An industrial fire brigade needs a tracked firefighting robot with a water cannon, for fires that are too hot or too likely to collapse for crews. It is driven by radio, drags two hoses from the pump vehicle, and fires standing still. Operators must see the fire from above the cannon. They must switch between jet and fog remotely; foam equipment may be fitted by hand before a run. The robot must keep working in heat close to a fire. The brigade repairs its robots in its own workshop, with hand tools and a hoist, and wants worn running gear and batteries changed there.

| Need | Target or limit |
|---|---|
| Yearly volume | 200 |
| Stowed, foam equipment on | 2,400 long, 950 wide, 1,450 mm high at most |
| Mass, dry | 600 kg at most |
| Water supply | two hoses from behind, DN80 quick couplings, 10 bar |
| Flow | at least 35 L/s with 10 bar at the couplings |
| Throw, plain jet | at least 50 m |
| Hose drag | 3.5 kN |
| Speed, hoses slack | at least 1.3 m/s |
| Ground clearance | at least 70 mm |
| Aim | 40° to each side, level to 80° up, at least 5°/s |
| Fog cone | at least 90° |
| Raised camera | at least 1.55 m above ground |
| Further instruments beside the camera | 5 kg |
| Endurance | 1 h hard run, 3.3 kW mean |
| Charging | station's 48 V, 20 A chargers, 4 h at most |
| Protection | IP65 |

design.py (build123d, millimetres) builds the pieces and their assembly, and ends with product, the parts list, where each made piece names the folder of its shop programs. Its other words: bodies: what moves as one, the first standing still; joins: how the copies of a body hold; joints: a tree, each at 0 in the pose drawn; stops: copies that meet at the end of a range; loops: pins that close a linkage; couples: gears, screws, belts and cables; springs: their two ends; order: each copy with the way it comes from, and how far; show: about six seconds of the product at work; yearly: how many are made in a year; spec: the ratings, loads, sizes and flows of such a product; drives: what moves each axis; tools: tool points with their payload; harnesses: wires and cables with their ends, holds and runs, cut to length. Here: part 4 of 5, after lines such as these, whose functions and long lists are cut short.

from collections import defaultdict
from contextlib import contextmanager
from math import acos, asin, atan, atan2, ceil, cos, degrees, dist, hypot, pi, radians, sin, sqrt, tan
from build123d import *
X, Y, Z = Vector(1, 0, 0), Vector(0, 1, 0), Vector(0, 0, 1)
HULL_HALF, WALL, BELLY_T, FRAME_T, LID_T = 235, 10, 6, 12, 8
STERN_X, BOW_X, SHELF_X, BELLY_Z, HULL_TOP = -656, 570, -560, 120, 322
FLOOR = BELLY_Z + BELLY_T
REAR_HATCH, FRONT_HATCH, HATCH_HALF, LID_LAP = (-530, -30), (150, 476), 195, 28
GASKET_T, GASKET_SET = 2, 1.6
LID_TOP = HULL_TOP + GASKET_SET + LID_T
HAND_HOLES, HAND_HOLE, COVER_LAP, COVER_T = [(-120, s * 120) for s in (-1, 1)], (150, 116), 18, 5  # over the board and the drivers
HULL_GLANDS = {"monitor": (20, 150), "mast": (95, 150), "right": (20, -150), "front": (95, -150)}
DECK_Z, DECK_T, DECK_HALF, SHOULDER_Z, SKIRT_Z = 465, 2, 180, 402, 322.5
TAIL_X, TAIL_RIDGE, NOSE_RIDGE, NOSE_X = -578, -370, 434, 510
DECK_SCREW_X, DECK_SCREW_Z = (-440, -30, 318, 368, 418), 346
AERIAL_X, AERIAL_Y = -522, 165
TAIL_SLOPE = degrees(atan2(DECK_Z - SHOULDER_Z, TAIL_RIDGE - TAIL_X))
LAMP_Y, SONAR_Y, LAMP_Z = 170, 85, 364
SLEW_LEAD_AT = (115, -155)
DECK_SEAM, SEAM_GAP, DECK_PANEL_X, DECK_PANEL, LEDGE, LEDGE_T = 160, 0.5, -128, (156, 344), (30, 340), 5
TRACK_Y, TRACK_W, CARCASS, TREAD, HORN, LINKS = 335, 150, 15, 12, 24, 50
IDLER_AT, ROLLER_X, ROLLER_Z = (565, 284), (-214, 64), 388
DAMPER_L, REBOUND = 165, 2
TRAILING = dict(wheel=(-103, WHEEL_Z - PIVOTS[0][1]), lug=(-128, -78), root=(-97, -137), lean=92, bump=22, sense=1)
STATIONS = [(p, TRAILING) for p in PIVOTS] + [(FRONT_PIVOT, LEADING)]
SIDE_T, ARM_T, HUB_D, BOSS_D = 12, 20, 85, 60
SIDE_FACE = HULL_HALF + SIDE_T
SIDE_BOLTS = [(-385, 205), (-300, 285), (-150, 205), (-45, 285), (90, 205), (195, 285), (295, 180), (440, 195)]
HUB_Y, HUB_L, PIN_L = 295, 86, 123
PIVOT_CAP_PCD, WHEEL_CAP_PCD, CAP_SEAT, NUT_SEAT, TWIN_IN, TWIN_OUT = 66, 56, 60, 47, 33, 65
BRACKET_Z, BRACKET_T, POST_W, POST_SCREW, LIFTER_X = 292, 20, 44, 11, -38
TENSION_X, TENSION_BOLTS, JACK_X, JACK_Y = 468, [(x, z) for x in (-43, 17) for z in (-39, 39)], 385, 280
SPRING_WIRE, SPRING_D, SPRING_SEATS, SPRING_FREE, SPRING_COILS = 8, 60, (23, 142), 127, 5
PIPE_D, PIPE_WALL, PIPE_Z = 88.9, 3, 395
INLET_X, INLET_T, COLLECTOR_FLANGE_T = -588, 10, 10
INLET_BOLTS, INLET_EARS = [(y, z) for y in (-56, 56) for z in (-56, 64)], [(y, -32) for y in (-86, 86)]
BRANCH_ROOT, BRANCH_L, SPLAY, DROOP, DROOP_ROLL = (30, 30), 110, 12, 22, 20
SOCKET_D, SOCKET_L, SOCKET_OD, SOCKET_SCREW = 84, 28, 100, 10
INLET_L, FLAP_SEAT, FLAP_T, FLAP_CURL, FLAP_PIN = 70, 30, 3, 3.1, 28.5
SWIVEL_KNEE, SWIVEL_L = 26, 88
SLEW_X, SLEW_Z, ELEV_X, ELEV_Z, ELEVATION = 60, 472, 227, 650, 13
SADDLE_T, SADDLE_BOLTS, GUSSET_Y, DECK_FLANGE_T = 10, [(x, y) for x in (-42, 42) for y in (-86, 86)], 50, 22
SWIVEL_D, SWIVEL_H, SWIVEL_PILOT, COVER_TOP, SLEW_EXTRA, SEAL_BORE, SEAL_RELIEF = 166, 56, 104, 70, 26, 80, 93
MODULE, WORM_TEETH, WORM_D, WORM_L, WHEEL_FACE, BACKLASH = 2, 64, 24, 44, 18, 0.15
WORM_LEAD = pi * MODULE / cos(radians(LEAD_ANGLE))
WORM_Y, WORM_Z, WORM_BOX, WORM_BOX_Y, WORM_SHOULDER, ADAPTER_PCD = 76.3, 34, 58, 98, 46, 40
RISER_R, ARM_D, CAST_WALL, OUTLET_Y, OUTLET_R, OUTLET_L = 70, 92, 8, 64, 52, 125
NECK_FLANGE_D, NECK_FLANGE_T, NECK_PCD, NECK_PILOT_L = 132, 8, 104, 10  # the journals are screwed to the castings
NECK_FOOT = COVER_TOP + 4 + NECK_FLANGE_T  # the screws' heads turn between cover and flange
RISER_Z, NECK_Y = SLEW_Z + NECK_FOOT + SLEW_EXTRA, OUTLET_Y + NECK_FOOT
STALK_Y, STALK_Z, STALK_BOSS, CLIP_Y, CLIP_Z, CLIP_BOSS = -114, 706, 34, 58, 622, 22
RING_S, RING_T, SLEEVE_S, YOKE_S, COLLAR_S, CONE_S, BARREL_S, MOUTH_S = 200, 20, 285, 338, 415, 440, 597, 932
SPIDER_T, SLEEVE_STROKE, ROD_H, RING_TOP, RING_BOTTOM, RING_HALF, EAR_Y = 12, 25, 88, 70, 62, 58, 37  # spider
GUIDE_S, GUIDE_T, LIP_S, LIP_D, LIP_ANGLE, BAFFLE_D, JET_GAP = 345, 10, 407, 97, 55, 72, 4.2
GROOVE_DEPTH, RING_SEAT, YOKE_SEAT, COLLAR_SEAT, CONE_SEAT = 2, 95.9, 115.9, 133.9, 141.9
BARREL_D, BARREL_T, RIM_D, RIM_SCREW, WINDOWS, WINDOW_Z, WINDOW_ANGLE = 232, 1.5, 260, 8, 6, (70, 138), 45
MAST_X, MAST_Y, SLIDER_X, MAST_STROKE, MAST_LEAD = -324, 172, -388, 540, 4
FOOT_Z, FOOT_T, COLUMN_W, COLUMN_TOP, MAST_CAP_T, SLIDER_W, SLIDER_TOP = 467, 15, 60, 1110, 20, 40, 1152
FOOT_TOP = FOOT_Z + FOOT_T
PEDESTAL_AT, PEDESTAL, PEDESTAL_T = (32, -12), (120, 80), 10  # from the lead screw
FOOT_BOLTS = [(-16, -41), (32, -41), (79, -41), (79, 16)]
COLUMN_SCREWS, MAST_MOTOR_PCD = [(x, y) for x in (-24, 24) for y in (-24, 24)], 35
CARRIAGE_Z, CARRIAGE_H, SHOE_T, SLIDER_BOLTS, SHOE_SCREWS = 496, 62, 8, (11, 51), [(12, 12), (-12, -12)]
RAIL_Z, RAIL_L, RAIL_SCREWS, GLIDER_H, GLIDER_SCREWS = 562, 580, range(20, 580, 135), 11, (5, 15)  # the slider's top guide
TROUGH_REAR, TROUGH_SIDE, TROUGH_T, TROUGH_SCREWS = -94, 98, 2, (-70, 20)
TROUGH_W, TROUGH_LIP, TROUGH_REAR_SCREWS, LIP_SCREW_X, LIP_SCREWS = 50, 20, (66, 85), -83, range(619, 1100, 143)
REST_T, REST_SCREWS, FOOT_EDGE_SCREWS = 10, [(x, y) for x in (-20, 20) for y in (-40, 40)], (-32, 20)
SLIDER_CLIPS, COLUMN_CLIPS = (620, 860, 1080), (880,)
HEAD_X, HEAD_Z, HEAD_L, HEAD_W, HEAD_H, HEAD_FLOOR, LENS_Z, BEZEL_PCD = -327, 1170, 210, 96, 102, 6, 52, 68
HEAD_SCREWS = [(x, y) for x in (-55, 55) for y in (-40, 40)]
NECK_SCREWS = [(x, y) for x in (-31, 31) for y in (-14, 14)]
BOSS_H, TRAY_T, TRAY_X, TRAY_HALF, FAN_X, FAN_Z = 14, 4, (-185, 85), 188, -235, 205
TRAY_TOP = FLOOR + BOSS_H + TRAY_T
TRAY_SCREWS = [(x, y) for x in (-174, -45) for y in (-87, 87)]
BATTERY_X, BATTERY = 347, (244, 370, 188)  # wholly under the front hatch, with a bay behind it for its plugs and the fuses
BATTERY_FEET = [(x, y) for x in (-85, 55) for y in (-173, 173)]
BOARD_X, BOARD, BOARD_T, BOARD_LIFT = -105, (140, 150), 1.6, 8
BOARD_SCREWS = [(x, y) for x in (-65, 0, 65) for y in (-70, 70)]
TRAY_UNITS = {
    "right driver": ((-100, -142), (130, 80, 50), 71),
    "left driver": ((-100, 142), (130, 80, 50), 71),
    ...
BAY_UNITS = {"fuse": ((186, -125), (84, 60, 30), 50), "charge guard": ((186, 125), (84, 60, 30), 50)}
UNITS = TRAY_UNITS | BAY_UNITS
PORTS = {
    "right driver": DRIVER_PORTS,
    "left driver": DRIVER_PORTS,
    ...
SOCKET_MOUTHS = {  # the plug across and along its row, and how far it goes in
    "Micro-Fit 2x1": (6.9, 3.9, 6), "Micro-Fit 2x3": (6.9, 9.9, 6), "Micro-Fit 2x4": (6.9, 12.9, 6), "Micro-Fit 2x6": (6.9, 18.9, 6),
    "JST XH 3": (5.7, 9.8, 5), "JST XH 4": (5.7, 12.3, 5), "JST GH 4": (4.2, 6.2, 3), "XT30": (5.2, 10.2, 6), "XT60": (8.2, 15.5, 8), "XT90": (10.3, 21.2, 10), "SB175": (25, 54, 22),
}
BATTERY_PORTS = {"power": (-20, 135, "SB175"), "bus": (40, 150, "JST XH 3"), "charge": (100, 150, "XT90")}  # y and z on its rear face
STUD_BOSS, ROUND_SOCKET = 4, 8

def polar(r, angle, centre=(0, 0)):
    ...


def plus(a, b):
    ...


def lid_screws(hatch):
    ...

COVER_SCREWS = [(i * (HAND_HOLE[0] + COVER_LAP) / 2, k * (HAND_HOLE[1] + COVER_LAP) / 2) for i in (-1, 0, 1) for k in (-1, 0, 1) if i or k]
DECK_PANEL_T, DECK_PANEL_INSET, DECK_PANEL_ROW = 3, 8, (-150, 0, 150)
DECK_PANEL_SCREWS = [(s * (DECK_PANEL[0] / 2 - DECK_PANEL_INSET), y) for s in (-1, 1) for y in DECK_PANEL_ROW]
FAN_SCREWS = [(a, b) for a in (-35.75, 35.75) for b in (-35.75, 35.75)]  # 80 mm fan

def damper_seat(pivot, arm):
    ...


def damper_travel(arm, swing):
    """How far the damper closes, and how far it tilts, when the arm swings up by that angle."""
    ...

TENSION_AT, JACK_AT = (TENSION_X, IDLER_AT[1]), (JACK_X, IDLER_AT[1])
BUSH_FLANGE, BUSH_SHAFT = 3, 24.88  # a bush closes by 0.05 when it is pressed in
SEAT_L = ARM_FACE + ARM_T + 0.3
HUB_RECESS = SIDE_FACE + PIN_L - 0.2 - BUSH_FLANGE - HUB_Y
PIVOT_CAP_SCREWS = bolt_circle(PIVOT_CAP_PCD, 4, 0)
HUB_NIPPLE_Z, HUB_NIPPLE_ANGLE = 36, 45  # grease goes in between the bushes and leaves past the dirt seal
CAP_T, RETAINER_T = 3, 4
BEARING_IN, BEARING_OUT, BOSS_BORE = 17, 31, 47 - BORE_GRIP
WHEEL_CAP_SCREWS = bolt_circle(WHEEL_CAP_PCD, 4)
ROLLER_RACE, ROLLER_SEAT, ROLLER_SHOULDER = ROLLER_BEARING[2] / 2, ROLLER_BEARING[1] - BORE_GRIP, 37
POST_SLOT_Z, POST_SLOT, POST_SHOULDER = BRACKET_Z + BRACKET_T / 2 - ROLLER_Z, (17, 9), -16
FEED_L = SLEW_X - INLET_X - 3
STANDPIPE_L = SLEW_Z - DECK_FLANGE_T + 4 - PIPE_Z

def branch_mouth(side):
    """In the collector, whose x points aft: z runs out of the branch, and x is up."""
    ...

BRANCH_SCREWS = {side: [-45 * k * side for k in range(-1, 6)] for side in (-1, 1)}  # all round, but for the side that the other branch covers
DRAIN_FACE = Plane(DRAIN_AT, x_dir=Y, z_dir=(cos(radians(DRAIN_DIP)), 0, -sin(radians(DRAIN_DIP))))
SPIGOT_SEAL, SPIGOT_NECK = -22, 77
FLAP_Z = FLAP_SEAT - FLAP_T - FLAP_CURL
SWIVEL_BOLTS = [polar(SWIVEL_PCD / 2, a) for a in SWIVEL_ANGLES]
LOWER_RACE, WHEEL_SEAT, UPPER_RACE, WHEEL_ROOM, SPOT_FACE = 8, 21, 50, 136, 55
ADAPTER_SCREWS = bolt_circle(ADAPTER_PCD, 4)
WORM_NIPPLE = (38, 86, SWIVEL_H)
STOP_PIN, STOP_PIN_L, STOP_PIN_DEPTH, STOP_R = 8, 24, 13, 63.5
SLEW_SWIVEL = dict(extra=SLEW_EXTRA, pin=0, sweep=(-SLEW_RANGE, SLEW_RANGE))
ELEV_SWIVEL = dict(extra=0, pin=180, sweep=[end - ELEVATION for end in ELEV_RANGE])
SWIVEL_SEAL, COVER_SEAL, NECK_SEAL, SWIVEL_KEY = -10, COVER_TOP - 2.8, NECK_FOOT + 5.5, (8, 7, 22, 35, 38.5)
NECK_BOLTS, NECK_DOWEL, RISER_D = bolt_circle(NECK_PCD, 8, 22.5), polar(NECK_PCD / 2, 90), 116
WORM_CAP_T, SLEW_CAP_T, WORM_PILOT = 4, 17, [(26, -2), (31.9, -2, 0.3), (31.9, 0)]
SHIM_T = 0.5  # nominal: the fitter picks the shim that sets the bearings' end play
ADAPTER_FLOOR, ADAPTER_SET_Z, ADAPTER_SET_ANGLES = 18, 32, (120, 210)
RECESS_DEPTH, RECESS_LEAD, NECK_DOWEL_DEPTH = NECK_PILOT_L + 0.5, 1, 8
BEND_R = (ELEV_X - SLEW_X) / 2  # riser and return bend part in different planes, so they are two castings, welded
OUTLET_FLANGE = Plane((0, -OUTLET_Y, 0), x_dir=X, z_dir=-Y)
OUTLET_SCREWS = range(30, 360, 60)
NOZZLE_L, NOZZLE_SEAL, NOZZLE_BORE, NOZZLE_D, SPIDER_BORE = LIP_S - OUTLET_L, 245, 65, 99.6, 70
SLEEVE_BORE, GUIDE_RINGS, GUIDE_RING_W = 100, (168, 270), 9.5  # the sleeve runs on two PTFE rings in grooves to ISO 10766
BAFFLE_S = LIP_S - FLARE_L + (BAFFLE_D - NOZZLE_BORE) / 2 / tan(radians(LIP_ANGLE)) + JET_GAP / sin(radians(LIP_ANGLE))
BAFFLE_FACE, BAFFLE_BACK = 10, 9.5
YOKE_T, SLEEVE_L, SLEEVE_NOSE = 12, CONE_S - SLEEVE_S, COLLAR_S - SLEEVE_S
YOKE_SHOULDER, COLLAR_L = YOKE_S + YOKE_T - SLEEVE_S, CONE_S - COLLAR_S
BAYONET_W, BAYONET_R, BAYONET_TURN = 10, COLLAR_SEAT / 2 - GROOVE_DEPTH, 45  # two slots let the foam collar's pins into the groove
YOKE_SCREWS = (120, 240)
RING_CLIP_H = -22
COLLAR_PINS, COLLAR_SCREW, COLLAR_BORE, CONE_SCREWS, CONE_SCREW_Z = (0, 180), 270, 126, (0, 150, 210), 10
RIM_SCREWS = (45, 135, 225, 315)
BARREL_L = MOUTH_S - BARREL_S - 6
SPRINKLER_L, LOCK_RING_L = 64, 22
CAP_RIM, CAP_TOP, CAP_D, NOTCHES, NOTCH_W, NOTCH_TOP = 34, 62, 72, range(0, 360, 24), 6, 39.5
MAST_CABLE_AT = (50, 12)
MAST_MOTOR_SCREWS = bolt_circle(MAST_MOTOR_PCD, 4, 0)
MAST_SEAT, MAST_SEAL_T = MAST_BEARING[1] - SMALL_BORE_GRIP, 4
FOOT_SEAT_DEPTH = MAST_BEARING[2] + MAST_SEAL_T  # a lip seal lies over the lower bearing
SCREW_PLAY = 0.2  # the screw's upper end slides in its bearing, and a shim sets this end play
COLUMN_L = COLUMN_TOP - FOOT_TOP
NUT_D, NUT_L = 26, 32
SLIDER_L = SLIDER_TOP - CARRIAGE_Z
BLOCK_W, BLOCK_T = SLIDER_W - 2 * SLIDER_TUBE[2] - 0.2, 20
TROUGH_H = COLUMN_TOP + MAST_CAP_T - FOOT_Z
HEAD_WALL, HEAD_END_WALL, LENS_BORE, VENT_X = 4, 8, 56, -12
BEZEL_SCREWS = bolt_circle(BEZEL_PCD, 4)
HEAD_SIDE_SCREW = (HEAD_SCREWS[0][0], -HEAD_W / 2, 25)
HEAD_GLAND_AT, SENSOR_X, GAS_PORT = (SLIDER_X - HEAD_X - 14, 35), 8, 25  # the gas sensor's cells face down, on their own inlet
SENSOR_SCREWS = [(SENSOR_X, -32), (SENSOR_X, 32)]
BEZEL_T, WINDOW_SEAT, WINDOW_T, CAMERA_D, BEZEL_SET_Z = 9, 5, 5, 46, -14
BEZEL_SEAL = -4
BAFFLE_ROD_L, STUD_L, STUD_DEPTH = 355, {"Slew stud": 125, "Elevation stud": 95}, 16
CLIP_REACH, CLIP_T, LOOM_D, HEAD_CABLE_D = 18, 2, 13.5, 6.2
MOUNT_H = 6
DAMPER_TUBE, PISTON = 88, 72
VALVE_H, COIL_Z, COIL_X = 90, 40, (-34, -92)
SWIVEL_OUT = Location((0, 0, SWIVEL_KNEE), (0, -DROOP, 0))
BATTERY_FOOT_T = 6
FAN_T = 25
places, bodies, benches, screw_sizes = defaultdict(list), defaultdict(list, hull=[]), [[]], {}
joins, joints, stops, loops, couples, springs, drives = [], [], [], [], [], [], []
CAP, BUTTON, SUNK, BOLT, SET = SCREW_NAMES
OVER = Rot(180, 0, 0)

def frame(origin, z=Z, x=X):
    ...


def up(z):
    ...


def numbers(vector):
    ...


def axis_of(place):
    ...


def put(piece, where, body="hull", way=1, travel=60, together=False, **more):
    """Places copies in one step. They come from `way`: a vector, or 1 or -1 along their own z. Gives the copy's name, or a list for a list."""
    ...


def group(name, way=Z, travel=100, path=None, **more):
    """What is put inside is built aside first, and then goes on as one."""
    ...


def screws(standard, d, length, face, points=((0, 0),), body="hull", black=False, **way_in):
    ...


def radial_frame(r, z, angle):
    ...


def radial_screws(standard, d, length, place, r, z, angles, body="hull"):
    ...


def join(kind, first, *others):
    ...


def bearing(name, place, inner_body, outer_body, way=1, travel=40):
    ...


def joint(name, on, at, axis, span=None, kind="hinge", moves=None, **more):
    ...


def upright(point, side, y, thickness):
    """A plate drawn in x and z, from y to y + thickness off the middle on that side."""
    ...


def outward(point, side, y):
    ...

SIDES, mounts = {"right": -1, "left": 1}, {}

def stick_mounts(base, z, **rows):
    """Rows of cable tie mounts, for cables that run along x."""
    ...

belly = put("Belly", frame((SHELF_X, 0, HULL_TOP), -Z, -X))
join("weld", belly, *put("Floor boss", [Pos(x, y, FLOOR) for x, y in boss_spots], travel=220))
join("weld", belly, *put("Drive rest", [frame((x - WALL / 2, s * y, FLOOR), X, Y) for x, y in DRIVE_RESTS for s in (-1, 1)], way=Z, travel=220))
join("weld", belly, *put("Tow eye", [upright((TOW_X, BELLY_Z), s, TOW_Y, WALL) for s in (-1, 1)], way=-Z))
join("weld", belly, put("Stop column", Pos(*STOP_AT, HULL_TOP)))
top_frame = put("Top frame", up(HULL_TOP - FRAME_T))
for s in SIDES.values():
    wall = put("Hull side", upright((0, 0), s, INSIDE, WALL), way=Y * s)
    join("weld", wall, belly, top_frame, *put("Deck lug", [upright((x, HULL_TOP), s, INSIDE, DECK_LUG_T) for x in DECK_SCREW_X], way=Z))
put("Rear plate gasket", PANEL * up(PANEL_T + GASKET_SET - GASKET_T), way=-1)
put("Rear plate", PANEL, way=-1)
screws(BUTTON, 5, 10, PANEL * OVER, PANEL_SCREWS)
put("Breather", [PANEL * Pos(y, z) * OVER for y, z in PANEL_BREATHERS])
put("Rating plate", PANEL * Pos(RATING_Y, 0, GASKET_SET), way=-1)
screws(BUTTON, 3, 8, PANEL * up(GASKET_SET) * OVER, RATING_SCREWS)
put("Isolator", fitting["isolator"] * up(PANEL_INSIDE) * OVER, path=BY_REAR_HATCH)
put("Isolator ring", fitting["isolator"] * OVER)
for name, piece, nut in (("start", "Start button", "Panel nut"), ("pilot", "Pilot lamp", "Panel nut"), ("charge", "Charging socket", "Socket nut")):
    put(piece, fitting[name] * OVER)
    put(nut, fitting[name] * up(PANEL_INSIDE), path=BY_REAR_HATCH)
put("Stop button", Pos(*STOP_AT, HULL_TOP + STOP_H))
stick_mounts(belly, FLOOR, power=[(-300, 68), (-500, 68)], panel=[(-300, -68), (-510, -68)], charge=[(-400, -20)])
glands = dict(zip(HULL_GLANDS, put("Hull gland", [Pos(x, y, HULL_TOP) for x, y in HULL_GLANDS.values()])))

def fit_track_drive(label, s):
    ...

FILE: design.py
def fit_twin_wheels(kind, point, s, body, carrier, clock=0):
    """Two wheels clamped on a live axle, with the cap outside."""
    at, wheels = outward(point, s, TRACK_Y) * Rot(0, 0, clock), []
    for half, place in (("inner", at * OVER), ("outer", at)):
        if kind == "Road wheel":
            with group(f"{body} {half}", axis_of(place), 40):
                rim = put(kind, place, body)
                wheels.append(put("Tyre", place * up((TWIN_IN + TWIN_OUT) / 2), body))
                join("glue", rim, wheels[-1])
        else:
            wheels.append(put(kind, place, body, X if kind == "Idler" else 1, 120))
    put("Axle", at, body, -1, 135)
    put("Axle nut", at * up(NUT_SEAT), body)  # it clamps wheels, inner rings and sleeve
    put("Wheel cap", at * up(CAP_SEAT), body)
    screws(BUTTON, 6, 16, at * up(CAP_SEAT + CAP_T), WHEEL_CAP_SCREWS, body)
    joint(body, carrier, at.position, Y)
    return wheels[-1]


def fit_wheel_hub(kind, boss, point, s, body, carrier, clock=0):
    at = outward(point, s, TRACK_Y)
    first = bearing("Wheel bearing", at * OVER * up(BEARING_IN), body, carrier)
    put("Axle sleeve", at, body)
    second = bearing("Wheel bearing", at * up(BEARING_IN), body, carrier)
    wheel = fit_twin_wheels(kind, point, s, body, carrier, clock)
    join("press", boss, first[1], second[1])
    return wheel


def fit_station(label, s, number, pivot, arm, clock):
    arm_body, wheel_body, tube_body, rod_body = [f"{label} {what} {number}" for what in ("arm", "wheel", "damper", "damper rod")]
    wheel, lug, seat = plus(pivot, arm["wheel"]), plus(pivot, arm["lug"]), damper_seat(pivot, arm)
    nipple_way = 135 if arm is TRAILING else 225
    hub_at, lean = outward(pivot, s, HUB_Y) * Rot(0, 0, -s * nipple_way - HUB_NIPPLE_ANGLE), polar(-1, arm["lean"])
    damper_at = frame((seat[0], s * TRACK_Y, seat[1]), (lean[0], 0, lean[1]), (lean[1], 0, -lean[0]))
    with group(arm_body, Y * s, 130):
        web = put("Trailing arm" if arm is TRAILING else "Leading arm", upright(pivot, s, TRACK_Y - ARM_T / 2, ARM_T), arm_body)
        hub, boss = put("Arm hub", hub_at, arm_body), put("Bearing boss", outward(wheel, s, TRACK_Y), arm_body)
        join("weld", web, hub, boss)
        join("press", hub, put("Pivot bush", hub_at * OVER, arm_body), put("Pivot bush", hub_at * up(HUB_RECESS), arm_body))
        put("Dirt seal", hub_at * up(-BUSH_FLANGE / 2), arm_body, -1, 20)
        put("Grease nipple", hub_at * radial_frame(HUB_D / 2, HUB_NIPPLE_Z, HUB_NIPPLE_ANGLE), arm_body, travel=20)
        tyre = fit_wheel_hub("Road wheel", boss, wheel, s, wheel_body, arm_body, clock)
        with group(tube_body, -axis_of(damper_at), 60):
            tube = put("Damper body", damper_at, tube_body)
            piston = put("Damper rod" if arm is TRAILING else "Front damper rod", damper_at, rod_body, together=True)
            spring = put("Coil spring", damper_at * up(SPRING_SEATS[0]), arm_body, -1, 170)
            put("Preload ring", damper_at * up(SPRING_SEATS[0]), tube_body, -1)
        put("Clevis bolt", outward(lug, s, TRACK_Y + 20), rod_body)
        put("Nut M8", outward(lug, s, TRACK_Y - 20) * OVER, rod_body)
    put("Pivot retainer", outward(pivot, s, SIDE_FACE + PIN_L))
    screws(BOLT, 10, 20, outward(pivot, s, SIDE_FACE + PIN_L + RETAINER_T))
    put("Pivot cap", hub_at * up(HUB_L), arm_body)
    screws(BUTTON, 6, 12, hub_at * up(HUB_L + CAP_T), PIVOT_CAP_SCREWS, arm_body)
    put("Seat washer", outward(seat, s, SIDE_FACE + SEAT_L))
    screws(BOLT, 8, 16, outward(seat, s, SIDE_FACE + SEAT_L + 2))
    strokes, tilts = map(sorted, zip(*[damper_travel(arm, swing) for swing in (-REBOUND, arm["bump"])]))
    joint(arm_body, "hull", outward(pivot, s, TRACK_Y).position, Y * arm["sense"], (-REBOUND, arm["bump"]))
    joint(tube_body, "hull", damper_at.position, Y, tilts)
    joint(rod_body, tube_body, (damper_at * up(PISTON)).position, -axis_of(damper_at), strokes, "slide")
    loops.append(dict(between=[rod_body, arm_body], at=numbers(outward(lug, s, TRACK_Y).position), axis=numbers(Y)))
    stops.extend(dict(joint=arm_body, at=end, between=[piston, tube]) for end in (-REBOUND, arm["bump"]))
    springs.append({"copy": spring, **{end: [body, numbers((damper_at * up(z)).position)] for end, body, z in zip(("from", "to"), (tube_body, rod_body), SPRING_SEATS)}})
    return wheel_body, tyre


def fit_running_gear(label, s):
    out, rolling = Y * s, []
    with group(f"{label} side plate", out, 200):
        side_plate = put("Side plate", upright((0, 0), s, HULL_HALF, SIDE_T))
        join("weld", side_plate, *put("Pivot pin", [outward(pivot, s, SIDE_FACE) for pivot, _ in STATIONS]))
        join("weld", side_plate, *put("Damper seat", [outward(damper_seat(*station), s, SIDE_FACE) for station in STATIONS]))
        join("weld", side_plate, put("Jack post", outward(JACK_AT, s, SIDE_FACE)))
        join("weld", side_plate, *put("Roller bracket", [frame((x, s * SIDE_FACE, BRACKET_Z + BRACKET_T * (s < 0)), Z * s) for x in ROLLER_X], way=out))
    screws(BOLT, 10, 22, upright((0, 0), s, HULL_HALF, SIDE_T) * (OVER if s > 0 else up(SIDE_T)), [(x, -s * z) for x, z in SIDE_BOLTS])
    sprocket = fit_track_drive(label, s)
    with group(f"{label} tensioner", out, 180):
        slide = put("Tension plate", upright(TENSION_AT, s, SIDE_FACE, SIDE_T))
        post = put("Tension post", outward(TENSION_AT, s, SIDE_FACE + SIDE_T))
        arm = put("Idler arm", upright(TENSION_AT, s, TRACK_Y - ARM_T / 2, ARM_T), way=out)
        boss = put("Bearing boss", outward(IDLER_AT, s, TRACK_Y))
        join("weld", post, slide, arm)
        join("weld", arm, boss)
        rolling.append((f"{label} idler", fit_wheel_hub("Idler", boss, IDLER_AT, s, f"{label} idler", "hull")))
    put("Washer M10", [outward(plus(TENSION_AT, p), s, SIDE_FACE + SIDE_T) for p in TENSION_BOLTS], travel=180)
    screws(BOLT, 10, 25, outward(TENSION_AT, s, SIDE_FACE + SIDE_T + 2), TENSION_BOLTS, travel=200)
    put("Nut M12", frame((JACK_X - 15, s * JACK_Y, JACK_AT[1]), -X, Z), way=out)
    screws(BOLT, 12, 100, frame((TENSION_X - 120, s * JACK_Y, JACK_AT[1]), -X, Z), black=True)
    for number, x in enumerate(ROLLER_X, 1):
        body, lifter = f"{label} roller {number}", Pos(x + LIFTER_X, s * TRACK_Y, 0)
        put("Nut M10", lifter * up(BRACKET_Z + BRACKET_T))
        screws(BOLT, 10, 70, lifter * up(ROLLER_Z + POST_SHOULDER - 6.4))
        with group(body, Z, 150):
            post = put("Roller post", upright((x, ROLLER_Z), s, TRACK_Y - ARM_T / 2, ARM_T))
            join("press", post, bearing("Roller bearing", places["Roller post"][-1] * up(ARM_T / 2 - ROLLER_RACE), body, "hull")[1])
            join("snap", put("Roller circlip", places["Roller post"][-1] * up(ARM_T / 2 + ROLLER_RACE), travel=20), post)
            rolling.append((body, fit_twin_wheels("Return roller", (x, ROLLER_Z), s, body, "hull", 60 * number - 60)))
        screws(CAP, 8, 35, outward((x, ROLLER_Z + POST_SLOT_Z), s, TRACK_Y + ARM_T / 2), [(-POST_SCREW, 0), (POST_SCREW, 0)], black=True)
    rolling += [fit_station(label, s, number, *station, clock) for number, (station, clock) in enumerate(zip(STATIONS, (25, 0, 5, 70)), 1)]
    track = put("Track", frame((0, s * TRACK_Y, 0), -Y), in_place="wound")
    couples.extend(dict(follows=body, drive=f"{label} sprocket", between=[wheel, sprocket], belt=track) for body, wheel in rolling)


for label, s in SIDES.items():
    fit_running_gear(label, s)

# Battery and control tray. Fuses and battery plugs lie under the front lid; with the battery out, the tray slides out there too, its screws under the hand holes
UNIT_PIECES = {
    "right driver": "Traction driver", "left driver": "Traction driver", "contactor": "Contactor", "bus bar": "Bus bar", "converter": "Converter", "radio": "Radio",
    "fuse": "Main fuse", "charge guard": "Charge guard",
}
BOARD_AT, units = Pos(BOARD_X, 0, TRAY_TOP + BOARD_LIFT), {}
with group("control tray", path=[Z * 20, X * 388, Z * 220]):
    put("Tray", frame((TRAY_X[1], 0, FLOOR + BOSS_H), Z, -X))
    for name, ((x, y), _, half) in TRAY_UNITS.items():
        units[name] = put(UNIT_PIECES[name], Pos(x, y, TRAY_TOP))
        screws(CAP, 4, 8, Pos(x, y, TRAY_TOP + 3), [(-half, 0), (half, 0)])
    put("Board spacer", [BOARD_AT * Pos(x, y, -BOARD_LIFT) for x, y in BOARD_SCREWS])
    put("Control board", BOARD_AT)
    screws(CAP, 3, 6, BOARD_AT * up(BOARD_T), BOARD_SCREWS)
screws(CAP, 6, 16, up(TRAY_TOP), TRAY_SCREWS)
for name, ((x, y), _, half) in BAY_UNITS.items():
    seat = Pos(x, y, FLOOR + BOSS_H) * Rot(0, 0, 90)
    units[name] = put(UNIT_PIECES[name], seat, travel=200)
    screws(CAP, 6, 14, seat * up(3), [(-half, 0), (half, 0)])
FAN_AT = frame((FAN_X, 0, FAN_Z), -X, Y)
put("Fan", FAN_AT)
screws(CAP, 4, 30, FAN_AT * up(FAN_T), FAN_SCREWS)
put("Battery", Pos(BATTERY_X, 0, FLOOR), travel=220)
screws(CAP, 6, 16, Pos(BATTERY_X, 0, FLOOR + BOSS_H + BATTERY_FOOT_T), BATTERY_FEET)

# Lids; the rear one carries the mast's pedestal, lies under the feed pipe and comes off only to overhaul the track drives
MAST = Pos(MAST_X, MAST_Y, 0)
put("Front gasket", up(HULL_TOP))
put("Front lid", up(LID_TOP - LID_T))
screws(CAP, 8, 20, up(LID_TOP), lid_screws(FRONT_HATCH))
put("Rear gasket", up(HULL_TOP))
with group("rear lid"):
    lid = put("Rear lid", up(LID_TOP - LID_T))
    pedestal = put("Mast pedestal", MAST * Pos(*PEDESTAL_AT, LID_TOP))
    join("weld", pedestal, lid, put("Pedestal plate", MAST * up(FOOT_Z - PEDESTAL_T)))
screws(CAP, 8, 20, up(LID_TOP), lid_screws(REAR_HATCH))
for (x, y), row in zip(HAND_HOLES, (dict(right=[(-120, -150)]), dict(mast=[(-100, 150)]))):
    put("Service gasket", Pos(x, y, LID_TOP))
    stick_mounts(put("Service cover", Pos(x, y, LID_TOP + GASKET_SET)), LID_TOP + GASKET_SET + COVER_T, **row)
    screws(CAP, 6, 14, Pos(x, y, LID_TOP + GASKET_SET + COVER_T), COVER_SCREWS)
stick_mounts(lid, LID_TOP, right=[(-400, -150)], mast=[(-300, 95)])
stick_mounts("Front lid-1", LID_TOP, nose=[(290, -50)])

# Feed pipe, TIG-welded, above the lids and outside the electrical chamber
SLEW = frame((SLEW_X, 0, SLEW_Z), Z, Y)
INLET = frame((INLET_X, 0, PIPE_Z), X, Y)
with group("feed pipe", Z, 200):
    saddle = put("Saddle", Pos(SLEW_X, 0, HULL_TOP))
    gussets = put("Saddle gusset", [upright((SLEW_X, HULL_TOP + SADDLE_T), s, GUSSET_Y, SADDLE_T) for s in (-1, 1)], way=Z)
    with group("pipework", Z, 150):
        pipe = put("Feed pipe", frame((SLEW_X - FEED_L, 0, PIPE_Z), -Y))
        standpipe = put("Standpipe", frame((SLEW_X, 0, PIPE_Z + STANDPIPE_L), Y, -Z), way=Z)
        flange = put("Deck flange", SLEW)
        join("weld", standpipe, pipe, flange)
        join("weld", pipe, put("Inlet plate", INLET, way=-1))
    join("weld", saddle, *gussets)
    join("weld", flange, *gussets)
screws(BOLT, 10, 20, Pos(SLEW_X, 0, HULL_TOP + SADDLE_T), SADDLE_BOLTS)

# Deck, with the aerials
AERIAL_Z = DECK_Z - (TAIL_RIDGE - AERIAL_X) * tan(radians(TAIL_SLOPE))
NOSE_FITTINGS = [("Head lamp", -LAMP_Y), ("Obstacle sensor", -SONAR_Y), ("Front camera", 0), ("Obstacle sensor", SONAR_Y), ("Head lamp", LAMP_Y)]
nose_units = []


def weld_deck(shell, panel, ridge, end):
    """Deck cover or bonnet, with the panel that closes its end."""
    shell, down = put(shell, frame((0, -HULL_HALF, SKIRT_Z), Y, Z)), Vector(end - ridge, 0, SHOULDER_Z - DECK_Z).normalized()
    join("weld", shell, put(panel, frame((ridge, 0, DECK_Z), down.cross(Y if end < 0 else -Y), down), way=X * (1 if end > 0 else -1), travel=220))
    return shell


with group("deck", Z, 160):
    deck = weld_deck("Deck cover", "Tail panel", TAIL_RIDGE, TAIL_X)
    ledges = [Pos(DECK_PANEL_X, 0, DECK_Z - DECK_T - LEDGE_T) * Rot(0, 0, turn) * Pos(-DECK_PANEL[0] / 2, 0) for turn in (0, 180)]
    join("weld", deck, *put("Panel ledge", ledges, way=-Z, travel=160))
    join("press", "Tail panel-1", *put("Clinch nut", [INLET * Pos(y, z, INLET_T + DECK_T) for y, z in INLET_EARS], travel=20))
    for piece, s in (("Control aerial", -1), ("Video aerial", 1)):
        stud = Pos(AERIAL_X, s * AERIAL_Y, AERIAL_Z) * Rot(0, -TAIL_SLOPE, 0)
        put(piece, Pos(stud.position), way=axis_of(stud))
        put("Aerial nut", stud * up(-DECK_T) * OVER)
    join("snap", put("Loom grommet", Pos(*HULL_GLANDS["monitor"], DECK_Z)), deck)
    join("snap", put("Lead grommet", Pos(*SLEW_LEAD_AT, DECK_Z)), deck)
for s in SIDES.values():
    screws(BUTTON, 6, 10, outward((0, DECK_SCREW_Z), s, HULL_HALF), [(x, 0) for x in DECK_SCREW_X if x < DECK_SEAM])
screws(BUTTON, 6, 18, INLET * OVER, [(y, -z) for y, z in INLET_EARS])

# Collector with its two inlets and non-return flaps
COLLECTOR_X = INLET_X - GASKET_SET - COLLECTOR_FLANGE_T
COLLECTOR = frame((COLLECTOR_X, 0, PIPE_Z), Z, -X)
put("Inlet gasket", INLET * up(-GASKET_T), way=-1)
hose_mouths = {}
with group("collector", -X):
    join("weld", put("Collector", COLLECTOR), put("Collector flange", INLET * up(COLLECTOR_X - INLET_X)))
    put("Drain valve", COLLECTOR * DRAIN_FACE.location, travel=20)
    for label, s in SIDES.items():
        mouth, flap = COLLECTOR * branch_mouth(-s).location, f"{label} flap"
        with group(f"{label} inlet", axis_of(mouth), 50):
            body = put("Inlet body", mouth)
            put("Check flap", mouth * up(FLAP_SEAT) * OVER, flap, travel=70)
            pin = mouth * frame((FLAP_PIN, -35, FLAP_Z), Y)
            join("press", body, put("Flap pin", pin, travel=85))  # m6 in H7, with retaining compound that seals it; drawn at its nominal size
            put("Spigot seal", mouth * up(SPIGOT_SEAL), way=-1, travel=20)
            bend = mouth * up(INLET_L) * Rot(0, 0, -s * DROOP_ROLL)
            put("Swivel seal", mouth * up(INLET_L - 1.2))
            put("Swivel bend", bend)
            hose_mouths[label] = bend * SWIVEL_OUT * up(SWIVEL_L)
            coupling = put("Hose coupling", hose_mouths[label] * Rot(0, 0, 10 - 30 * s))
            join("press", coupling, put("Coupling seal", hose_mouths[label] * up(26)))
        radial_screws(SET, 8, 12, mouth, SPIGOT_NECK / 2 + 12, -SOCKET_SCREW, BRANCH_SCREWS[-s])
        joint(flap, "hull", (pin * up(35)).position, -axis_of(pin), (0, 65), holds_by="load")
for s in SIDES.values():
    screws(BUTTON, 8, 20, INLET * up(COLLECTOR_X - INLET_X) * OVER, [(y, -z) for y, z in INLET_BOLTS if y * s > 0], path=[X * -24, Y * 90 * s, Z * 250])

# Monitor. At 10 bar the jet pushes back with 1.8 kN: at the lowest elevation 1,250 Nm about the last road wheel, against 1,600 Nm of weight
OUTLET = Location((ELEV_X, 0, ELEV_Z), (0, -ELEVATION, 0))
ELEVATION_SWIVEL = OUTLET * OUTLET_FLANGE.location
JET = OUTLET * frame((0, 0, 0), X, Z)
monitor_motors = {}


def fit_swivel(name, swivel, at, casting, housing_body, motor_end, cap, cap_t):
    """The journal is screwed to the neck; cover, bearings and worm wheel go onto it, then the housing with its worm and motor."""
    extra, worm_body, worm_at = swivel["extra"], f"{name} worm", at * frame((0, WORM_Y, WORM_Z), X * motor_end, -Y)
    cap_at, adapter_at = worm_at * OVER * up(WORM_BOX), worm_at * up(WORM_BOX)
    motor_at, foot = adapter_at * up(ADAPTER_FLOOR), at * up(NECK_FOOT + extra)
    join("press", casting, put("Neck dowel", foot * Pos(*NECK_DOWEL, NECK_DOWEL_DEPTH) * OVER, "neck", travel=20))
    with group(f"{name} journal", -axis_of(at), 30):
        journal_copy = put(f"{name.title()} journal", at, "neck")
        put("Spigot seal", at * up(NECK_SEAL + extra), "neck", travel=20)
    screws(BUTTON, 6, 18, foot * up(-NECK_FLANGE_T) * OVER, NECK_BOLTS, "neck")
    put("Cover seal", at * up(COVER_SEAL + extra), "neck", -1, 130)
    with group(f"{name} cover", -axis_of(at), 130):
        cover = put(f"{name.title()} cover", at, housing_body)
        pin = put("Stop pin", at * Pos(*polar(STOP_R, swivel["pin"]), COVER_TOP + extra - STOP_PIN_DEPTH), housing_body, travel=20)
        join("press", cover, pin)
    upper = bearing("Swivel bearing", at * up(UPPER_RACE + extra), "neck", housing_body, -1, 130)
    if extra:
        put("Slew spacer", at * up(UPPER_RACE), "neck", -1, 130)
    put("Swivel key", at, "neck", Plane(at).x_dir, 50)
    wheel = put("Worm wheel", at, "neck", -1, 80)
    lower = bearing("Swivel bearing", at * up(LOWER_RACE), "neck", housing_body, -1)
    join("snap", put("Swivel circlip", at * up(LOWER_RACE - 3), "neck", -1, 30), journal_copy)
    put("Swivel seal", at * up(SWIVEL_SEAL), "neck", -1, 20)
    housing = put("Worm housing", at, housing_body, -1, 80)  # it slides over the lower bearing, and is packed with grease
    put("Grease nipple", at * Pos(WORM_NIPPLE), housing_body, travel=10)
    worm = put("Worm", worm_at, worm_body, travel=125, lead=WORM_LEAD, at=numbers(worm_at.position))
    far = bearing("Worm bearing", worm_at * up(-WORM_SHOULDER) * OVER, worm_body, housing_body)
    near = bearing("Worm bearing", worm_at * up(WORM_SHOULDER), worm_body, housing_body)
    put("Worm shim", cap_at * up(-2), housing_body, travel=20)
    put(cap, cap_at, housing_body, travel=20)
    screws(SUNK, 4, cap_t + 8, cap_at * up(cap_t - 0.12), ADAPTER_SCREWS, housing_body)
    put("Motor adapter", adapter_at, housing_body)
    screws(SUNK, 4, 25, adapter_at * up(ADAPTER_FLOOR - 0.12), ADAPTER_SCREWS, housing_body)
    motor = monitor_motors[name] = put("Monitor motor", motor_at, housing_body), put("Monitor motor output", motor_at, worm_body, together=True)
    radial_screws(SET, 5, 5, adapter_at, 31, ADAPTER_SET_Z, ADAPTER_SET_ANGLES, housing_body)
    join("press", journal_copy, upper[0], lower[0])
    join("press", housing, far[1], near[1])
    join("press", cover, upper[1])
    join("press", worm, far[0], near[0])
    joint(worm_body, housing_body, worm_at.position, axis_of(worm_at))
    couples.append(dict(follows=worm_body, drive=name, ratio=-WORM_TEETH, between=[worm, wheel]))
    stops.extend(dict(joint=name, at=end, between=[pin, journal_copy]) for end in swivel["sweep"])
    drives.append(dict(joint=name, by=motor, rated=150, peak=250, speed=6, brake=True))  # 8 Nm x 64 at 30 % dry, 9.7 Nm at 43 % greased; no brake is fitted, the worm locks itself


def fit_studs(piece, at, body):
    put(piece, [at * Pos(x, y, STUD_L[piece] - STUD_DEPTH) for x, y in SWIVEL_BOLTS], body, travel=30)


joint("slew", "hull", SLEW.position, Z, SLEW_SWIVEL["sweep"], moves="neck")
joint("elevation", "neck", ELEVATION_SWIVEL.position, -Y, ELEV_SWIVEL["sweep"], moves="barrel")
STALK = Pos(SLEW_X, STALK_Y, STALK_Z)
fit_studs("Slew stud", SLEW, "hull")
with group("monitor", Z, 140):
    riser = put("Riser", Pos(SLEW_X, 0, RISER_Z), "neck")
    bend = put("Return bend", Pos(SLEW_X + BEND_R, -NECK_Y, ELEV_Z), "neck", -Y)
    join("weld", riser, bend)  # TIG, in a V all round, dressed flush
    fit_swivel("elevation", ELEV_SWIVEL, ELEVATION_SWIVEL, bend, "barrel", 1, "Worm cap", WORM_CAP_T)
    with group("outlet", Y):
        put("Outlet elbow", OUTLET, "barrel")
        fit_studs("Elevation stud", ELEVATION_SWIVEL, "barrel")
    nuts = [ELEVATION_SWIVEL * Pos(x, y, COVER_TOP) for x, y in SWIVEL_BOLTS]
    put("Nut M8", nuts[:2], "barrel", path=[Y * -12, Z * 220])
    put("Nut M8", nuts[2:], "barrel", path=[Y * -12, Z * -220])
    fit_swivel("slew", SLEW_SWIVEL, SLEW, riser, "hull", -1, "Slew worm cap", SLEW_CAP_T)
SLEW_NUTS = [SLEW * Pos(x, y, COVER_TOP + SLEW_EXTRA) for x, y in SWIVEL_BOLTS]
put("Nut M8", SLEW_NUTS[:2], path=[Z * 16, X * -170])
put("Nut M8", SLEW_NUTS[2:], travel=16)
put("Sprinkler valve", STALK, "neck")
put("Valve coil", STALK, "neck", together=True)
put("Sprinkler body", STALK * up(VALVE_H), "neck")
put("Sprinkler ring", STALK * up(VALVE_H + SPRINKLER_L), "neck")
SPRINKLER = STALK * up(VALVE_H + SPRINKLER_L + LOCK_RING_L)
put("Sprinkler head", SPRINKLER, "neck")
put("Sprinkler cap", SPRINKLER, "neck")
screws(SUNK, 6, 12, SPRINKLER * up(CAP_TOP - 0.08), body="neck")
NECK_CLIP, RING_CLIP = frame((SLEW_X, CLIP_Y, CLIP_Z), Y, Z), JET * frame((RING_CLIP_H, -RING_HALF, RING_S + RING_T / 2), -Y)
put("Loom clip", NECK_CLIP, "neck")
screws(BUTTON, 5, 8, NECK_CLIP * up(CLIP_T), body="neck")

NOZZLE, SPIDER_S = JET * up(OUTLET_L), OUTLET_L - SOCKET_L - SPIDER_T
with group("baffle stem", axis_of(JET), 60):
    put("Baffle rod", JET * up(SPIDER_S - 13 + BAFFLE_ROD_L), "barrel")
    put("Nut M12", JET * up(SPIDER_S + SPIDER_T), "barrel", -1)
    put("Spider", JET * up(SPIDER_S), "barrel", -1)
    put("Nut M12", JET * up(SPIDER_S) * OVER, "barrel")
with group("nozzle", axis_of(JET), 360):
    nozzle = put("Nozzle body", NOZZLE, "barrel")
    put("Nozzle ring", JET * up(RING_S), "barrel", -1, 130)
    radial_screws(SET, 8, 12, JET, RING_SEAT / 2 - GROOVE_DEPTH + 12, RING_S + RING_T / 2, [180], "barrel")
    put("Spigot seal", NOZZLE * up(SPIGOT_SEAL), "barrel", -1, 20)
    put("Sleeve seal", NOZZLE * up(NOZZLE_SEAL), "barrel")
    join("snap", nozzle, *put("Guide ring", [NOZZLE * up(z - GUIDE_RING_W / 2) * Rot(0, 0, 90) for z in GUIDE_RINGS], "barrel", travel=130))
radial_screws(SET, 8, 12, NOZZLE, SPIGOT_NECK / 2 + 12, -SOCKET_SCREW, OUTLET_SCREWS, "barrel")
put("Baffle guide", JET * up(GUIDE_S), "barrel", travel=100)
put("Nut M12", JET * up(GUIDE_S + GUIDE_T), "barrel", travel=100)
put("Baffle", JET * up(BAFFLE_S), "barrel")
put("Nut M12", JET * up(BAFFLE_S + BAFFLE_FACE), "barrel")
actuator = put("Nozzle actuator", JET, "barrel", Plane(JET).x_dir), put("Actuator rod", JET * Pos(ROD_H, 0), "sleeve", together=True)
EARS = [(0, -EAR_Y), (0, EAR_Y)]
screws(CAP, 5, 16, JET * frame((RING_TOP + 6, 0, RING_S + RING_T / 2), X, Z), EARS, "barrel")
put("Aiming camera", JET, "barrel", -Y, 150)
screws(CAP, 5, 16, JET * frame((-RING_BOTTOM - 6, 0, RING_S + RING_T / 2), -X, Z), EARS, "barrel")
put("Loom clip", RING_CLIP, "barrel")
screws(BUTTON, 5, 8, RING_CLIP * up(CLIP_T), body="barrel")
with group("pattern sleeve", axis_of(JET), 170):
    sleeve = put("Pattern sleeve", JET * up(SLEEVE_S) * Rot(0, 0, BAYONET_TURN), "sleeve")
    put("Sleeve yoke", JET * up(YOKE_S), "sleeve", -1, 80)
    radial_screws(SET, 6, 10, JET, YOKE_SEAT / 2 - GROOVE_DEPTH + 10, YOKE_S + YOKE_T / 2, YOKE_SCREWS, "sleeve")
    join("press", sleeve, put("Scraper ring", JET * up(SLEEVE_S), "sleeve", -1))
put("Nut M8", JET * Pos(ROD_H, 0, YOKE_S + YOKE_T), "sleeve")

# The foam barrel plugs on with an eighth of a turn, and a thumb screw clamps it; it comes off for the wide fog
with group("foam barrel", axis_of(JET), 40, turn=dict(at=numbers(JET.position), axis=numbers(axis_of(JET)), angle=BAYONET_TURN)):
    collar = put("Foam collar", JET * up(COLLAR_S), "sleeve")
    join("press", collar, put("Mixing funnel", JET * up(CONE_S), "sleeve", -1, 170))
    join("press", collar, *[put("Bayonet pin", JET * radial_frame(BAYONET_R + 0.15, COLLAR_S + COLLAR_L / 2, a), "sleeve", travel=25) for a in COLLAR_PINS])
    put("Intake cone", JET * up(CONE_S), "sleeve", travel=150)
    radial_screws(SET, 6, 8, JET, CONE_SEAT / 2 - GROOVE_DEPTH + 8, CONE_S + CONE_SCREW_Z, CONE_SCREWS, "sleeve")
    put("Foam barrel", JET * up(BARREL_S), "sleeve")
    put("Mouth rim", JET * up(BARREL_S + BARREL_L), "sleeve")
    for z in (RIM_SCREW, BARREL_L - RIM_SCREW):
        radial_screws(BUTTON, 6, 16, JET, RIM_D / 2, BARREL_S + z, RIM_SCREWS, "sleeve")
put("Thumb screw", JET * radial_frame(BAYONET_R + 20, COLLAR_S + COLLAR_L / 2, COLLAR_SCREW), "sleeve", travel=25)
joint("nozzle", "barrel", (JET * up(YOKE_S)).position, axis_of(JET), (-SLEEVE_STROKE, 0), "slide", "sleeve")
stops.extend(dict(joint="nozzle", at=end, between=actuator) for end in (-SLEEVE_STROKE, 0))
drives.append(dict(joint="nozzle", by=actuator, rated=750, peak=900, speed=6, brake=True))  # no brake is fitted, its spindle locks itself

# Mast
SLIDER, HEAD = Pos(SLIDER_X, MAST_Y, 0), Pos(HEAD_X, MAST_Y, HEAD_Z)
with group("mast", Z, 120):
    foot = put("Mast foot", MAST * up(FOOT_Z))
    thrust = bearing("Mast bearing", MAST * up(FOOT_TOP - FOOT_SEAT_DEPTH), "mast screw", "hull")
    join("press", foot, put("Mast seal", MAST * up(FOOT_TOP - MAST_SEAL_T)))
    lead_screw = put("Lead screw", MAST * up(FOOT_TOP), "mast screw")  # a tube through the foot backs the bearing's inner ring
    mast_motor = put("Mast motor", MAST * up(FOOT_Z) * OVER), put("Mast motor output", MAST * up(FOOT_Z) * OVER, "mast screw", together=True)
    screws(CAP, 4, 20, MAST * up(FOOT_TOP), MAST_MOTOR_SCREWS)
    put("Mast gland", MAST * Pos(*MAST_CABLE_AT, FOOT_TOP))
    rest = put("Slider rest", SLIDER * up(FOOT_TOP))
    screws(CAP, 5, 18, SLIDER * up(FOOT_TOP + REST_T), REST_SCREWS)
    lower_buffer = put("Mast buffer", SLIDER * up(FOOT_TOP + REST_T))
    join("glue", rest, lower_buffer)
    put("Mast column", MAST * up(FOOT_TOP), travel=COLUMN_L + 40)
    screws(SUNK, 6, 30, MAST * up(FOOT_Z + 0.08) * OVER, COLUMN_SCREWS)
    with group("carriage", Z, COLUMN_L + 40):  # the screw is turned to draw it down the column
        lead = lead_screw, put("Lead nut", MAST * up(CARRIAGE_Z), "mast")
        put("Carriage", MAST * up(CARRIAGE_Z), "mast")
        radial_screws(SET, 5, 6, MAST, NUT_D / 2 + 6, CARRIAGE_Z + NUT_L / 2, [0], "mast")
        for shoe in (MAST * up(CARRIAGE_Z) * Rot(0, 0, 90) * OVER, MAST * up(CARRIAGE_Z + CARRIAGE_H)):
            put("Guide shoe", shoe, "mast")
            screws(SUNK, 4, 16, shoe * up(SHOE_T - 0.12), SHOE_SCREWS, "mast")
    put("Mast shim", MAST * up(COLUMN_TOP - SHIM_T - SCREW_PLAY), "mast screw")
    with group("mast cap", Z, 30):
        cap = put("Mast cap", MAST * up(COLUMN_TOP))
        steady = bearing("Mast bearing", MAST * up(COLUMN_TOP), "mast screw", "hull", -1)
        put("Rail glider", SLIDER * Pos(SLIDER_W / 2, 0, COLUMN_TOP), way=-X)
        screws(SUNK, 4, 16, SLIDER * frame((SLIDER_W / 2 + 2.72, 0, COLUMN_TOP), -X, Z), [(z, 0) for z in GLIDER_SCREWS])
        buffer = put("Mast buffer", MAST * up(COLUMN_TOP) * OVER)
        join("glue", cap, buffer)
    screws(BUTTON, 6, 35, MAST * up(COLUMN_TOP + MAST_CAP_T), COLUMN_SCREWS)
    join("press", foot, thrust[1])
    join("press", cap, steady[1])
    join("press", lead[0], thrust[0])
screws(CAP, 8, 25, MAST * up(FOOT_TOP), FOOT_BOLTS)
LENSES = [HEAD * frame((s * HEAD_L / 2, 0, GASKET_SET + LENS_Z), X * s, -Z) for s in (-1, 1)]
MAST_CAMERA_L, SENSOR = 40, ((52, 44, 30), SENSOR_SCREWS[1][1])
with group("mast slider", Z, SLIDER_L + 50):
    with group("camera head"):
        put("Head housing", HEAD * up(GASKET_SET), "mast")
        put("Breather", HEAD * Pos(VENT_X, 0, GASKET_SET + HEAD_H), "mast")
        screws(BUTTON, 4, 6, HEAD * up(GASKET_SET) * frame(HEAD_SIDE_SCREW, -Y), body="mast")  # fills a hole for further instruments
        for end, lens in zip(("rear", "front"), LENSES):
            with group(f"{end} camera", axis_of(lens), 50):
                join("glue", put("Bezel", lens, "mast"), put("Camera window", lens * up(WINDOW_SEAT - WINDOW_T), "mast", -1))
                put("Mast camera", lens * up(-MAST_CAMERA_L), "mast", -1)
                radial_screws(SET, 4, 4, lens, CAMERA_D / 2 + 4, BEZEL_SET_Z, [0], "mast")
                put("Bezel seal", lens * up(BEZEL_SEAL), "mast", -1)
            screws(SUNK, 3, 16, lens * up(BEZEL_T - 0.09), BEZEL_SCREWS, "mast")
        put("Head gasket", HEAD * up(GASKET_SET - GASKET_T), "mast", -1)
        with group("head floor", -Z, 70):
            put("Head floor", HEAD * up(-HEAD_FLOOR), "mast")
            put("Gas sensor", HEAD * Pos(SENSOR_X, 0) * Rot(0, 0, 90), "mast")
            put("Gas inlet", HEAD * Pos(SENSOR_X, 0, -HEAD_FLOOR) * OVER, "mast")
            screws(CAP, 4, 8, HEAD * up(3), SENSOR_SCREWS, "mast")
            put("Mast gland", HEAD * Pos(*HEAD_GLAND_AT, -HEAD_FLOOR) * OVER, "mast")
        screws(SUNK, 4, 14, HEAD * up(0.12 - HEAD_FLOOR) * OVER, HEAD_SCREWS, "mast")
    with group("slider tube", -Z, 30):
        slider = put("Mast slider", SLIDER * up(CARRIAGE_Z), "mast")
        join("weld", slider, put("Slider block", SLIDER * frame((0, BLOCK_T / 2, CARRIAGE_Z), -Y), "mast", -Z, 80), put("Head bracket", SLIDER * up(SLIDER_TOP), "mast"))  # TIG
    screws(CAP, 5, 18, SLIDER * up(SLIDER_TOP) * OVER, NECK_SCREWS, "mast")
    put("Slider rail", SLIDER * Pos(SLIDER_W / 2, 0, RAIL_Z), "mast", X, 30)
    screws(SUNK, 3, 8, SLIDER * frame((SLIDER_W / 2 + 2.41, 0, RAIL_Z), X, Z), [(z, 0) for z in RAIL_SCREWS], "mast")
screws(BUTTON, 8, 55, SLIDER * frame((-SLIDER_W / 2, 0, CARRIAGE_Z), -X, Z), [(z, 0) for z in SLIDER_BOLTS], "mast")
MAST_CLIPS = [(SLIDER * frame((4, SLIDER_W / 2, z), Y, -X), "mast") for z in SLIDER_CLIPS] + [(MAST * frame((0, COLUMN_W / 2, z), Y), "hull") for z in COLUMN_CLIPS]
for seat, body in MAST_CLIPS:
    put("Cable clip", seat, body)
    screws(BUTTON, 3, 5, seat * up(CLIP_T), body=body)
LIP_Y = TROUGH_SIDE + TROUGH_T - TROUGH_W
with group("cable trough", Y, 80):
    trough = put("Cable trough", MAST * frame((TROUGH_REAR - TROUGH_T + TROUGH_LIP, LIP_Y, FOOT_Z), Y, -X))
    put("Trough strip", MAST * frame((LIP_SCREW_X, LIP_Y + TROUGH_T, LIP_SCREWS[0]), Y, Z), way=X)
    screws(BUTTON, 4, 8, MAST * frame((LIP_SCREW_X, LIP_Y, 0), -Y, Z), [(z, 0) for z in LIP_SCREWS])
screws(BUTTON, 5, 12, MAST * frame((TROUGH_REAR - TROUGH_T, 0, FOOT_Z + FOOT_T / 2), -X, Y), [(y, 0) for y in TROUGH_REAR_SCREWS])
screws(BUTTON, 5, 10, MAST * frame((TROUGH_REAR, 0, FOOT_Z + FOOT_T / 2), -X, Y), [(y, 0) for y in FOOT_EDGE_SCREWS])  # these fill holes for further instruments
screws(BUTTON, 5, 12, MAST * frame((0, TROUGH_SIDE + TROUGH_T, FOOT_Z), Y, Z), [(z, x) for x in TROUGH_SCREWS for z in (FOOT_T / 2, TROUGH_H - MAST_CAP_T / 2)])
mounts["trough"] = put("Tie mount", [MAST * frame((28, TROUGH_SIDE, z), -Y, Z) for z in COLUMN_CLIPS], way=X)
join("glue", trough, *mounts["trough"])
joint("mast", "hull", (MAST * up(CARRIAGE_Z)).position, Z, (0, MAST_STROKE), "slide")
stops.append(dict(joint="mast", at=MAST_STROKE, between=["Guide shoe-2", buffer]))
stops.append(dict(joint="mast", at=0, between=[slider, lower_buffer]))
joint("mast screw", "hull", (MAST * up(FOOT_TOP)).position, Z)
couples.append(dict(follows="mast screw", drive="mast", ratio=-360 / MAST_LEAD, between=lead, unit=True))
drives.append(dict(joint="mast", by=mast_motor, rated=480, peak=800, speed=25, brake=True))  # 0.9 Nm on Tr16x4 at 34 %; no brake is fitted, the screw locks itself

# Bonnet and deck panel go on last and come off first: under them lie the lid over battery and fuses, and the covers over the drivers and the board's plugs
with group("bonnet", path=[Z * 45, X * 420]):
    weld_deck("Bonnet", "Nose panel", NOSE_RIDGE, NOSE_X)
    for piece, y in NOSE_FITTINGS:
        nose_units.append(put(piece, frame((NOSE_X, y, LAMP_Z), X, Y)))
        put("Panel nut", frame((NOSE_X - DECK_T, y, LAMP_Z), -X, Y))
for s in SIDES.values():
    screws(BUTTON, 6, 10, outward((0, DECK_SCREW_Z), s, HULL_HALF), [(x, 0) for x in DECK_SCREW_X if x > DECK_SEAM])
put("Deck panel", Pos(DECK_PANEL_X, 0, DECK_Z - DECK_T))
screws(SUNK, 3, 8, Pos(DECK_PANEL_X, 0, DECK_Z - DECK_T + DECK_PANEL_T - 0.09), DECK_PANEL_SCREWS)


# ---------------------------------------------------------------- Wiring

# The control board's sockets: reference, and the net of each pin
SOCKETS = {
    "supply": ("J1", ["GND", "+24V_IN"]),
    "monitor": ("J2", ["ELEV_M1", "ELEV_M2", "BUS_A", "BUS_B", "VALVE", "NOZZLE_M1", "NOZZLE_M2", "+24V_MON", "GND", "+24V_MON", "+24V_MON", "GND", "VIDEO_AIM", "GND"]),
    "mast": ("J3", ["MAST_M1", "MAST_M2", "BUS_A", "BUS_B", "BUS_A", "BUS_B", "+24V_MAST", "GND", "+24V_MAST", "GND", "VIDEO_MAST", "GND"]),
    "slew": ("J4", ["SLEW_M1", "SLEW_M2", "BUS_A", "+24V_SLEW", "GND", "BUS_B"]),
    "nose": ("J5", ["SONAR_R", "SONAR_L", "VIDEO_FRONT", "GND", "GND", "GND", "LAMPS", "LAMPS", "GND", *["+24V_NOSE"] * 5, None, None]),
    "panel": ("J6", ["START", "PILOT", "FAN", "RUN", "GND", "+24V", "+24V", "+24V"]),
    "right driver": ("J7", ["CANH", "CANL", "GND", "RUN"]),
    "left driver": ("J8", ["CANH", "CANL", "GND", "RUN"]),
    "radio": ("J9", ["TX", "RX", "VIDEO_FRONT", "VIDEO_MAST", "VIDEO_AIM", "+24V", "GND", "GND", None, None]),
    "contactor": ("J10", ["COIL", "RUN"]),
    "battery": ("J11", ["CANH", "CANL", "GND"]),
}
harnesses = []


def place_of(copy):
    piece, number = copy.rsplit("-", 1)
    return places[piece][int(number) - 1]


def spot(place, *point):
    return numbers((place * Pos(*point)).position)


def end(copy, by, at, out, row=None, **more):
    """A wire end on a copy, given in that copy's own coordinates."""
    place = place_of(copy)
    turn = Location((0, 0, 0), place.orientation)
    return dict(on=copy, by=by, at=spot(place, *at), out=spot(turn, *out), **({"row": spot(turn, *row)} if row else {}), **more)


def round_end(copy, kind, at, out):
    return end(copy, kind, Vector(at) + out * ROUND_SOCKET, out, fitted_in_place=True, keyed="label and length")


def unit_end(unit, name, out=None):
    x, y, kind = PORTS[unit][name]
    copy, top = ("Gas sensor-1", SENSOR[0][2]) if unit == "gas sensor" else (units[unit], UNITS[unit][1][2])
    if out:
        return end(copy, kind, (x, y, top + STUD_BOSS), out, Z)
    return end(copy, kind, (x, y, top), Z, Y, fitted_in_place=name == "mast") if kind in SOCKET_MOUTHS else round_end(copy, kind, (x, y, top), Z)


def battery_end(name):
    y, z, kind = BATTERY_PORTS[name]
    return end("Battery-1", kind, (-BATTERY[0] / 2, y, z), -X, Y)


def board_end(name, **more):
    return dict(board="Control board-1", ref=SOCKETS[name][0], **more)


def hold(copy, at, along, how="by"):
    given = end(copy, None, at, along)
    return {**({"by": how, "on": copy} if how == "tape" else {how: copy}), "at": given["at"], "along": given["out"]}


def gland(copy):
    return hold(copy, (0, 0, 12), Z)


def clip(copy, bore):
    return hold(copy, (CLIP_REACH, 0, bore / 2 + 3), Y)


def ties(row, bundle):
    return {f"{row} tie {k}": hold(copy, (0, 0, MOUNT_H + bundle / 2), X, "tie") for k, copy in enumerate(mounts[row], 1)}


COLOURS = ["brown", "blue", "white", "green", "yellow", "grey", "pink", "red", "black", "violet"]
SENSOR_PINS, VALVE_PINS = (1, 3, 4, 2), (4, 3)  # M12 and M8 to IEC 60947-5-2: plus on 1, 0 V on 3, the signal or a valve's feed on 4


def cable(kind, d, socket, to, pins, amps, far=range(1, 11)):
    """From pins of a board socket to the far pins of a unit; the first two cores carry its current."""
    cores = [[SOCKETS[socket][1][a - 1], str(a), str(b), COLOURS[k], amps if k < 2 else 0.05] for k, (a, b) in enumerate(zip(pins, far))]
    return {"kind": kind, "d": d, "from": "board", "to": to, "cores": cores}


def loose(size, socket, to, pins, amps):
    return [[net, f"board.{a}", f"{to}.{b}", f"{size} {colour}", load] for net, a, b, colour, load in cable(None, None, socket, to, pins, amps)["cores"]]


def harness(name, after, ends, runs, holds=(), wires=(), cables=()):
    harnesses.append(dict(name=name, after=after, ends=ends, holds=dict(holds), runs=runs, wires=list(wires), cables=list(cables)))


def link(name, net, size, amps, a, b, *way, after="@control tray"):
    harness(name, after, dict(a=a, b=b), [["a", *way, "b"]], wires=[[net, "a.1", "b.1", size, amps]])


# Rails: 48 V from the battery, 87 A at most, through the 100 A fuse, the isolator and the contactor to both track drivers, all in 16 mm2;
#   24 V, 12.5 A from the converter, which takes 7 A behind the isolator through its own 15 A fuse; on the board 5 V, 0.5 A and 3.3 V.
# Charging: 20 A from the stern socket, in 4 mm2, through the 25 A fuse and the blocking diode beside the battery, so that the socket is dead.
# Track motors, their brakes, Hall sensors and encoders: each on its own driver, by 10 mm2 phase leads and a screened cable; drivers on CAN.
# Slew, elevation and mast motors, and the nozzle actuator: H-bridges on the board, by the Slew, Monitor and Mast harnesses;
#   the motors' absolute encoders and the gas sensor answer on RS-485, so that every axis knows its place at power-up.
# Stop button: feeds RUN, which holds the contactor, the relay of the H-bridges and the drivers' enable; by the Rear plate harness, with start, pilot and fan.
# Cameras, lamps, obstacle and gas sensors, sprinkler valve: 24 V from the board, with a fuse of its own for each harness that leaves the hull; video goes on to the radio.
MAIN, PHASE, CHARGE, SMALL, COAX = "16 mm2 silicone", "10 mm2 silicone", "4 mm2 silicone", "2.5 mm2 silicone", {"kind": "coax", "d": 5, "from": "radio", "to": "aerial"}
link("Right driver plus", "+48V_DRIVE", f"{MAIN} red", 40, unit_end("contactor", "out", -X), unit_end("right driver", "plus", Y), 140)
link("Left driver plus", "+48V_DRIVE", f"{MAIN} red", 40, unit_end("contactor", "out", Y), unit_end("left driver", "plus", X), 220)
link("Right driver minus", "0V", f"{MAIN} black", 40, unit_end("bus bar", "right driver", -X), unit_end("right driver", "minus", Y), 155, [-28, -45, 188], [-60, -92, 196])
link("Left driver minus", "0V", f"{MAIN} black", 40, unit_end("bus bar", "left driver", Y), unit_end("left driver", "minus", -Y), 180, [-8, 34, 186], [-45, 88, 194])
link("Converter tap", "+48V_ON", f"{MAIN} orange", 7, unit_end("contactor", "in", -Y), unit_end("fuse", "small in", Y), 165, after="Fan-1")
harness(
    "Converter input", "Fan-1",
    dict(plug=unit_end("converter", "in") | {"after": "@control tray"}, fuse=unit_end("fuse", "small out", Y), bar=unit_end("bus bar", "converter", Y) | {"after": "@control tray"}),
    [["plug", 315, [80, 40, 215], [98, -40, 160], [105, -130, 150], "fuse"], ["plug", 75, "bar"]],
    wires=[["+48V_AUX", "fuse.1", "plug.2", f"{SMALL} red", 7], ["0V", "bar.1", "plug.1", f"{SMALL} black", 7]],
)
harness("Board supply", "@control tray", dict(board=board_end("supply"), unit=unit_end("converter", "out")), [["board", 90, "unit"]], wires=loose("AWG16 silicone", "supply", "unit", (1, 2), 11))
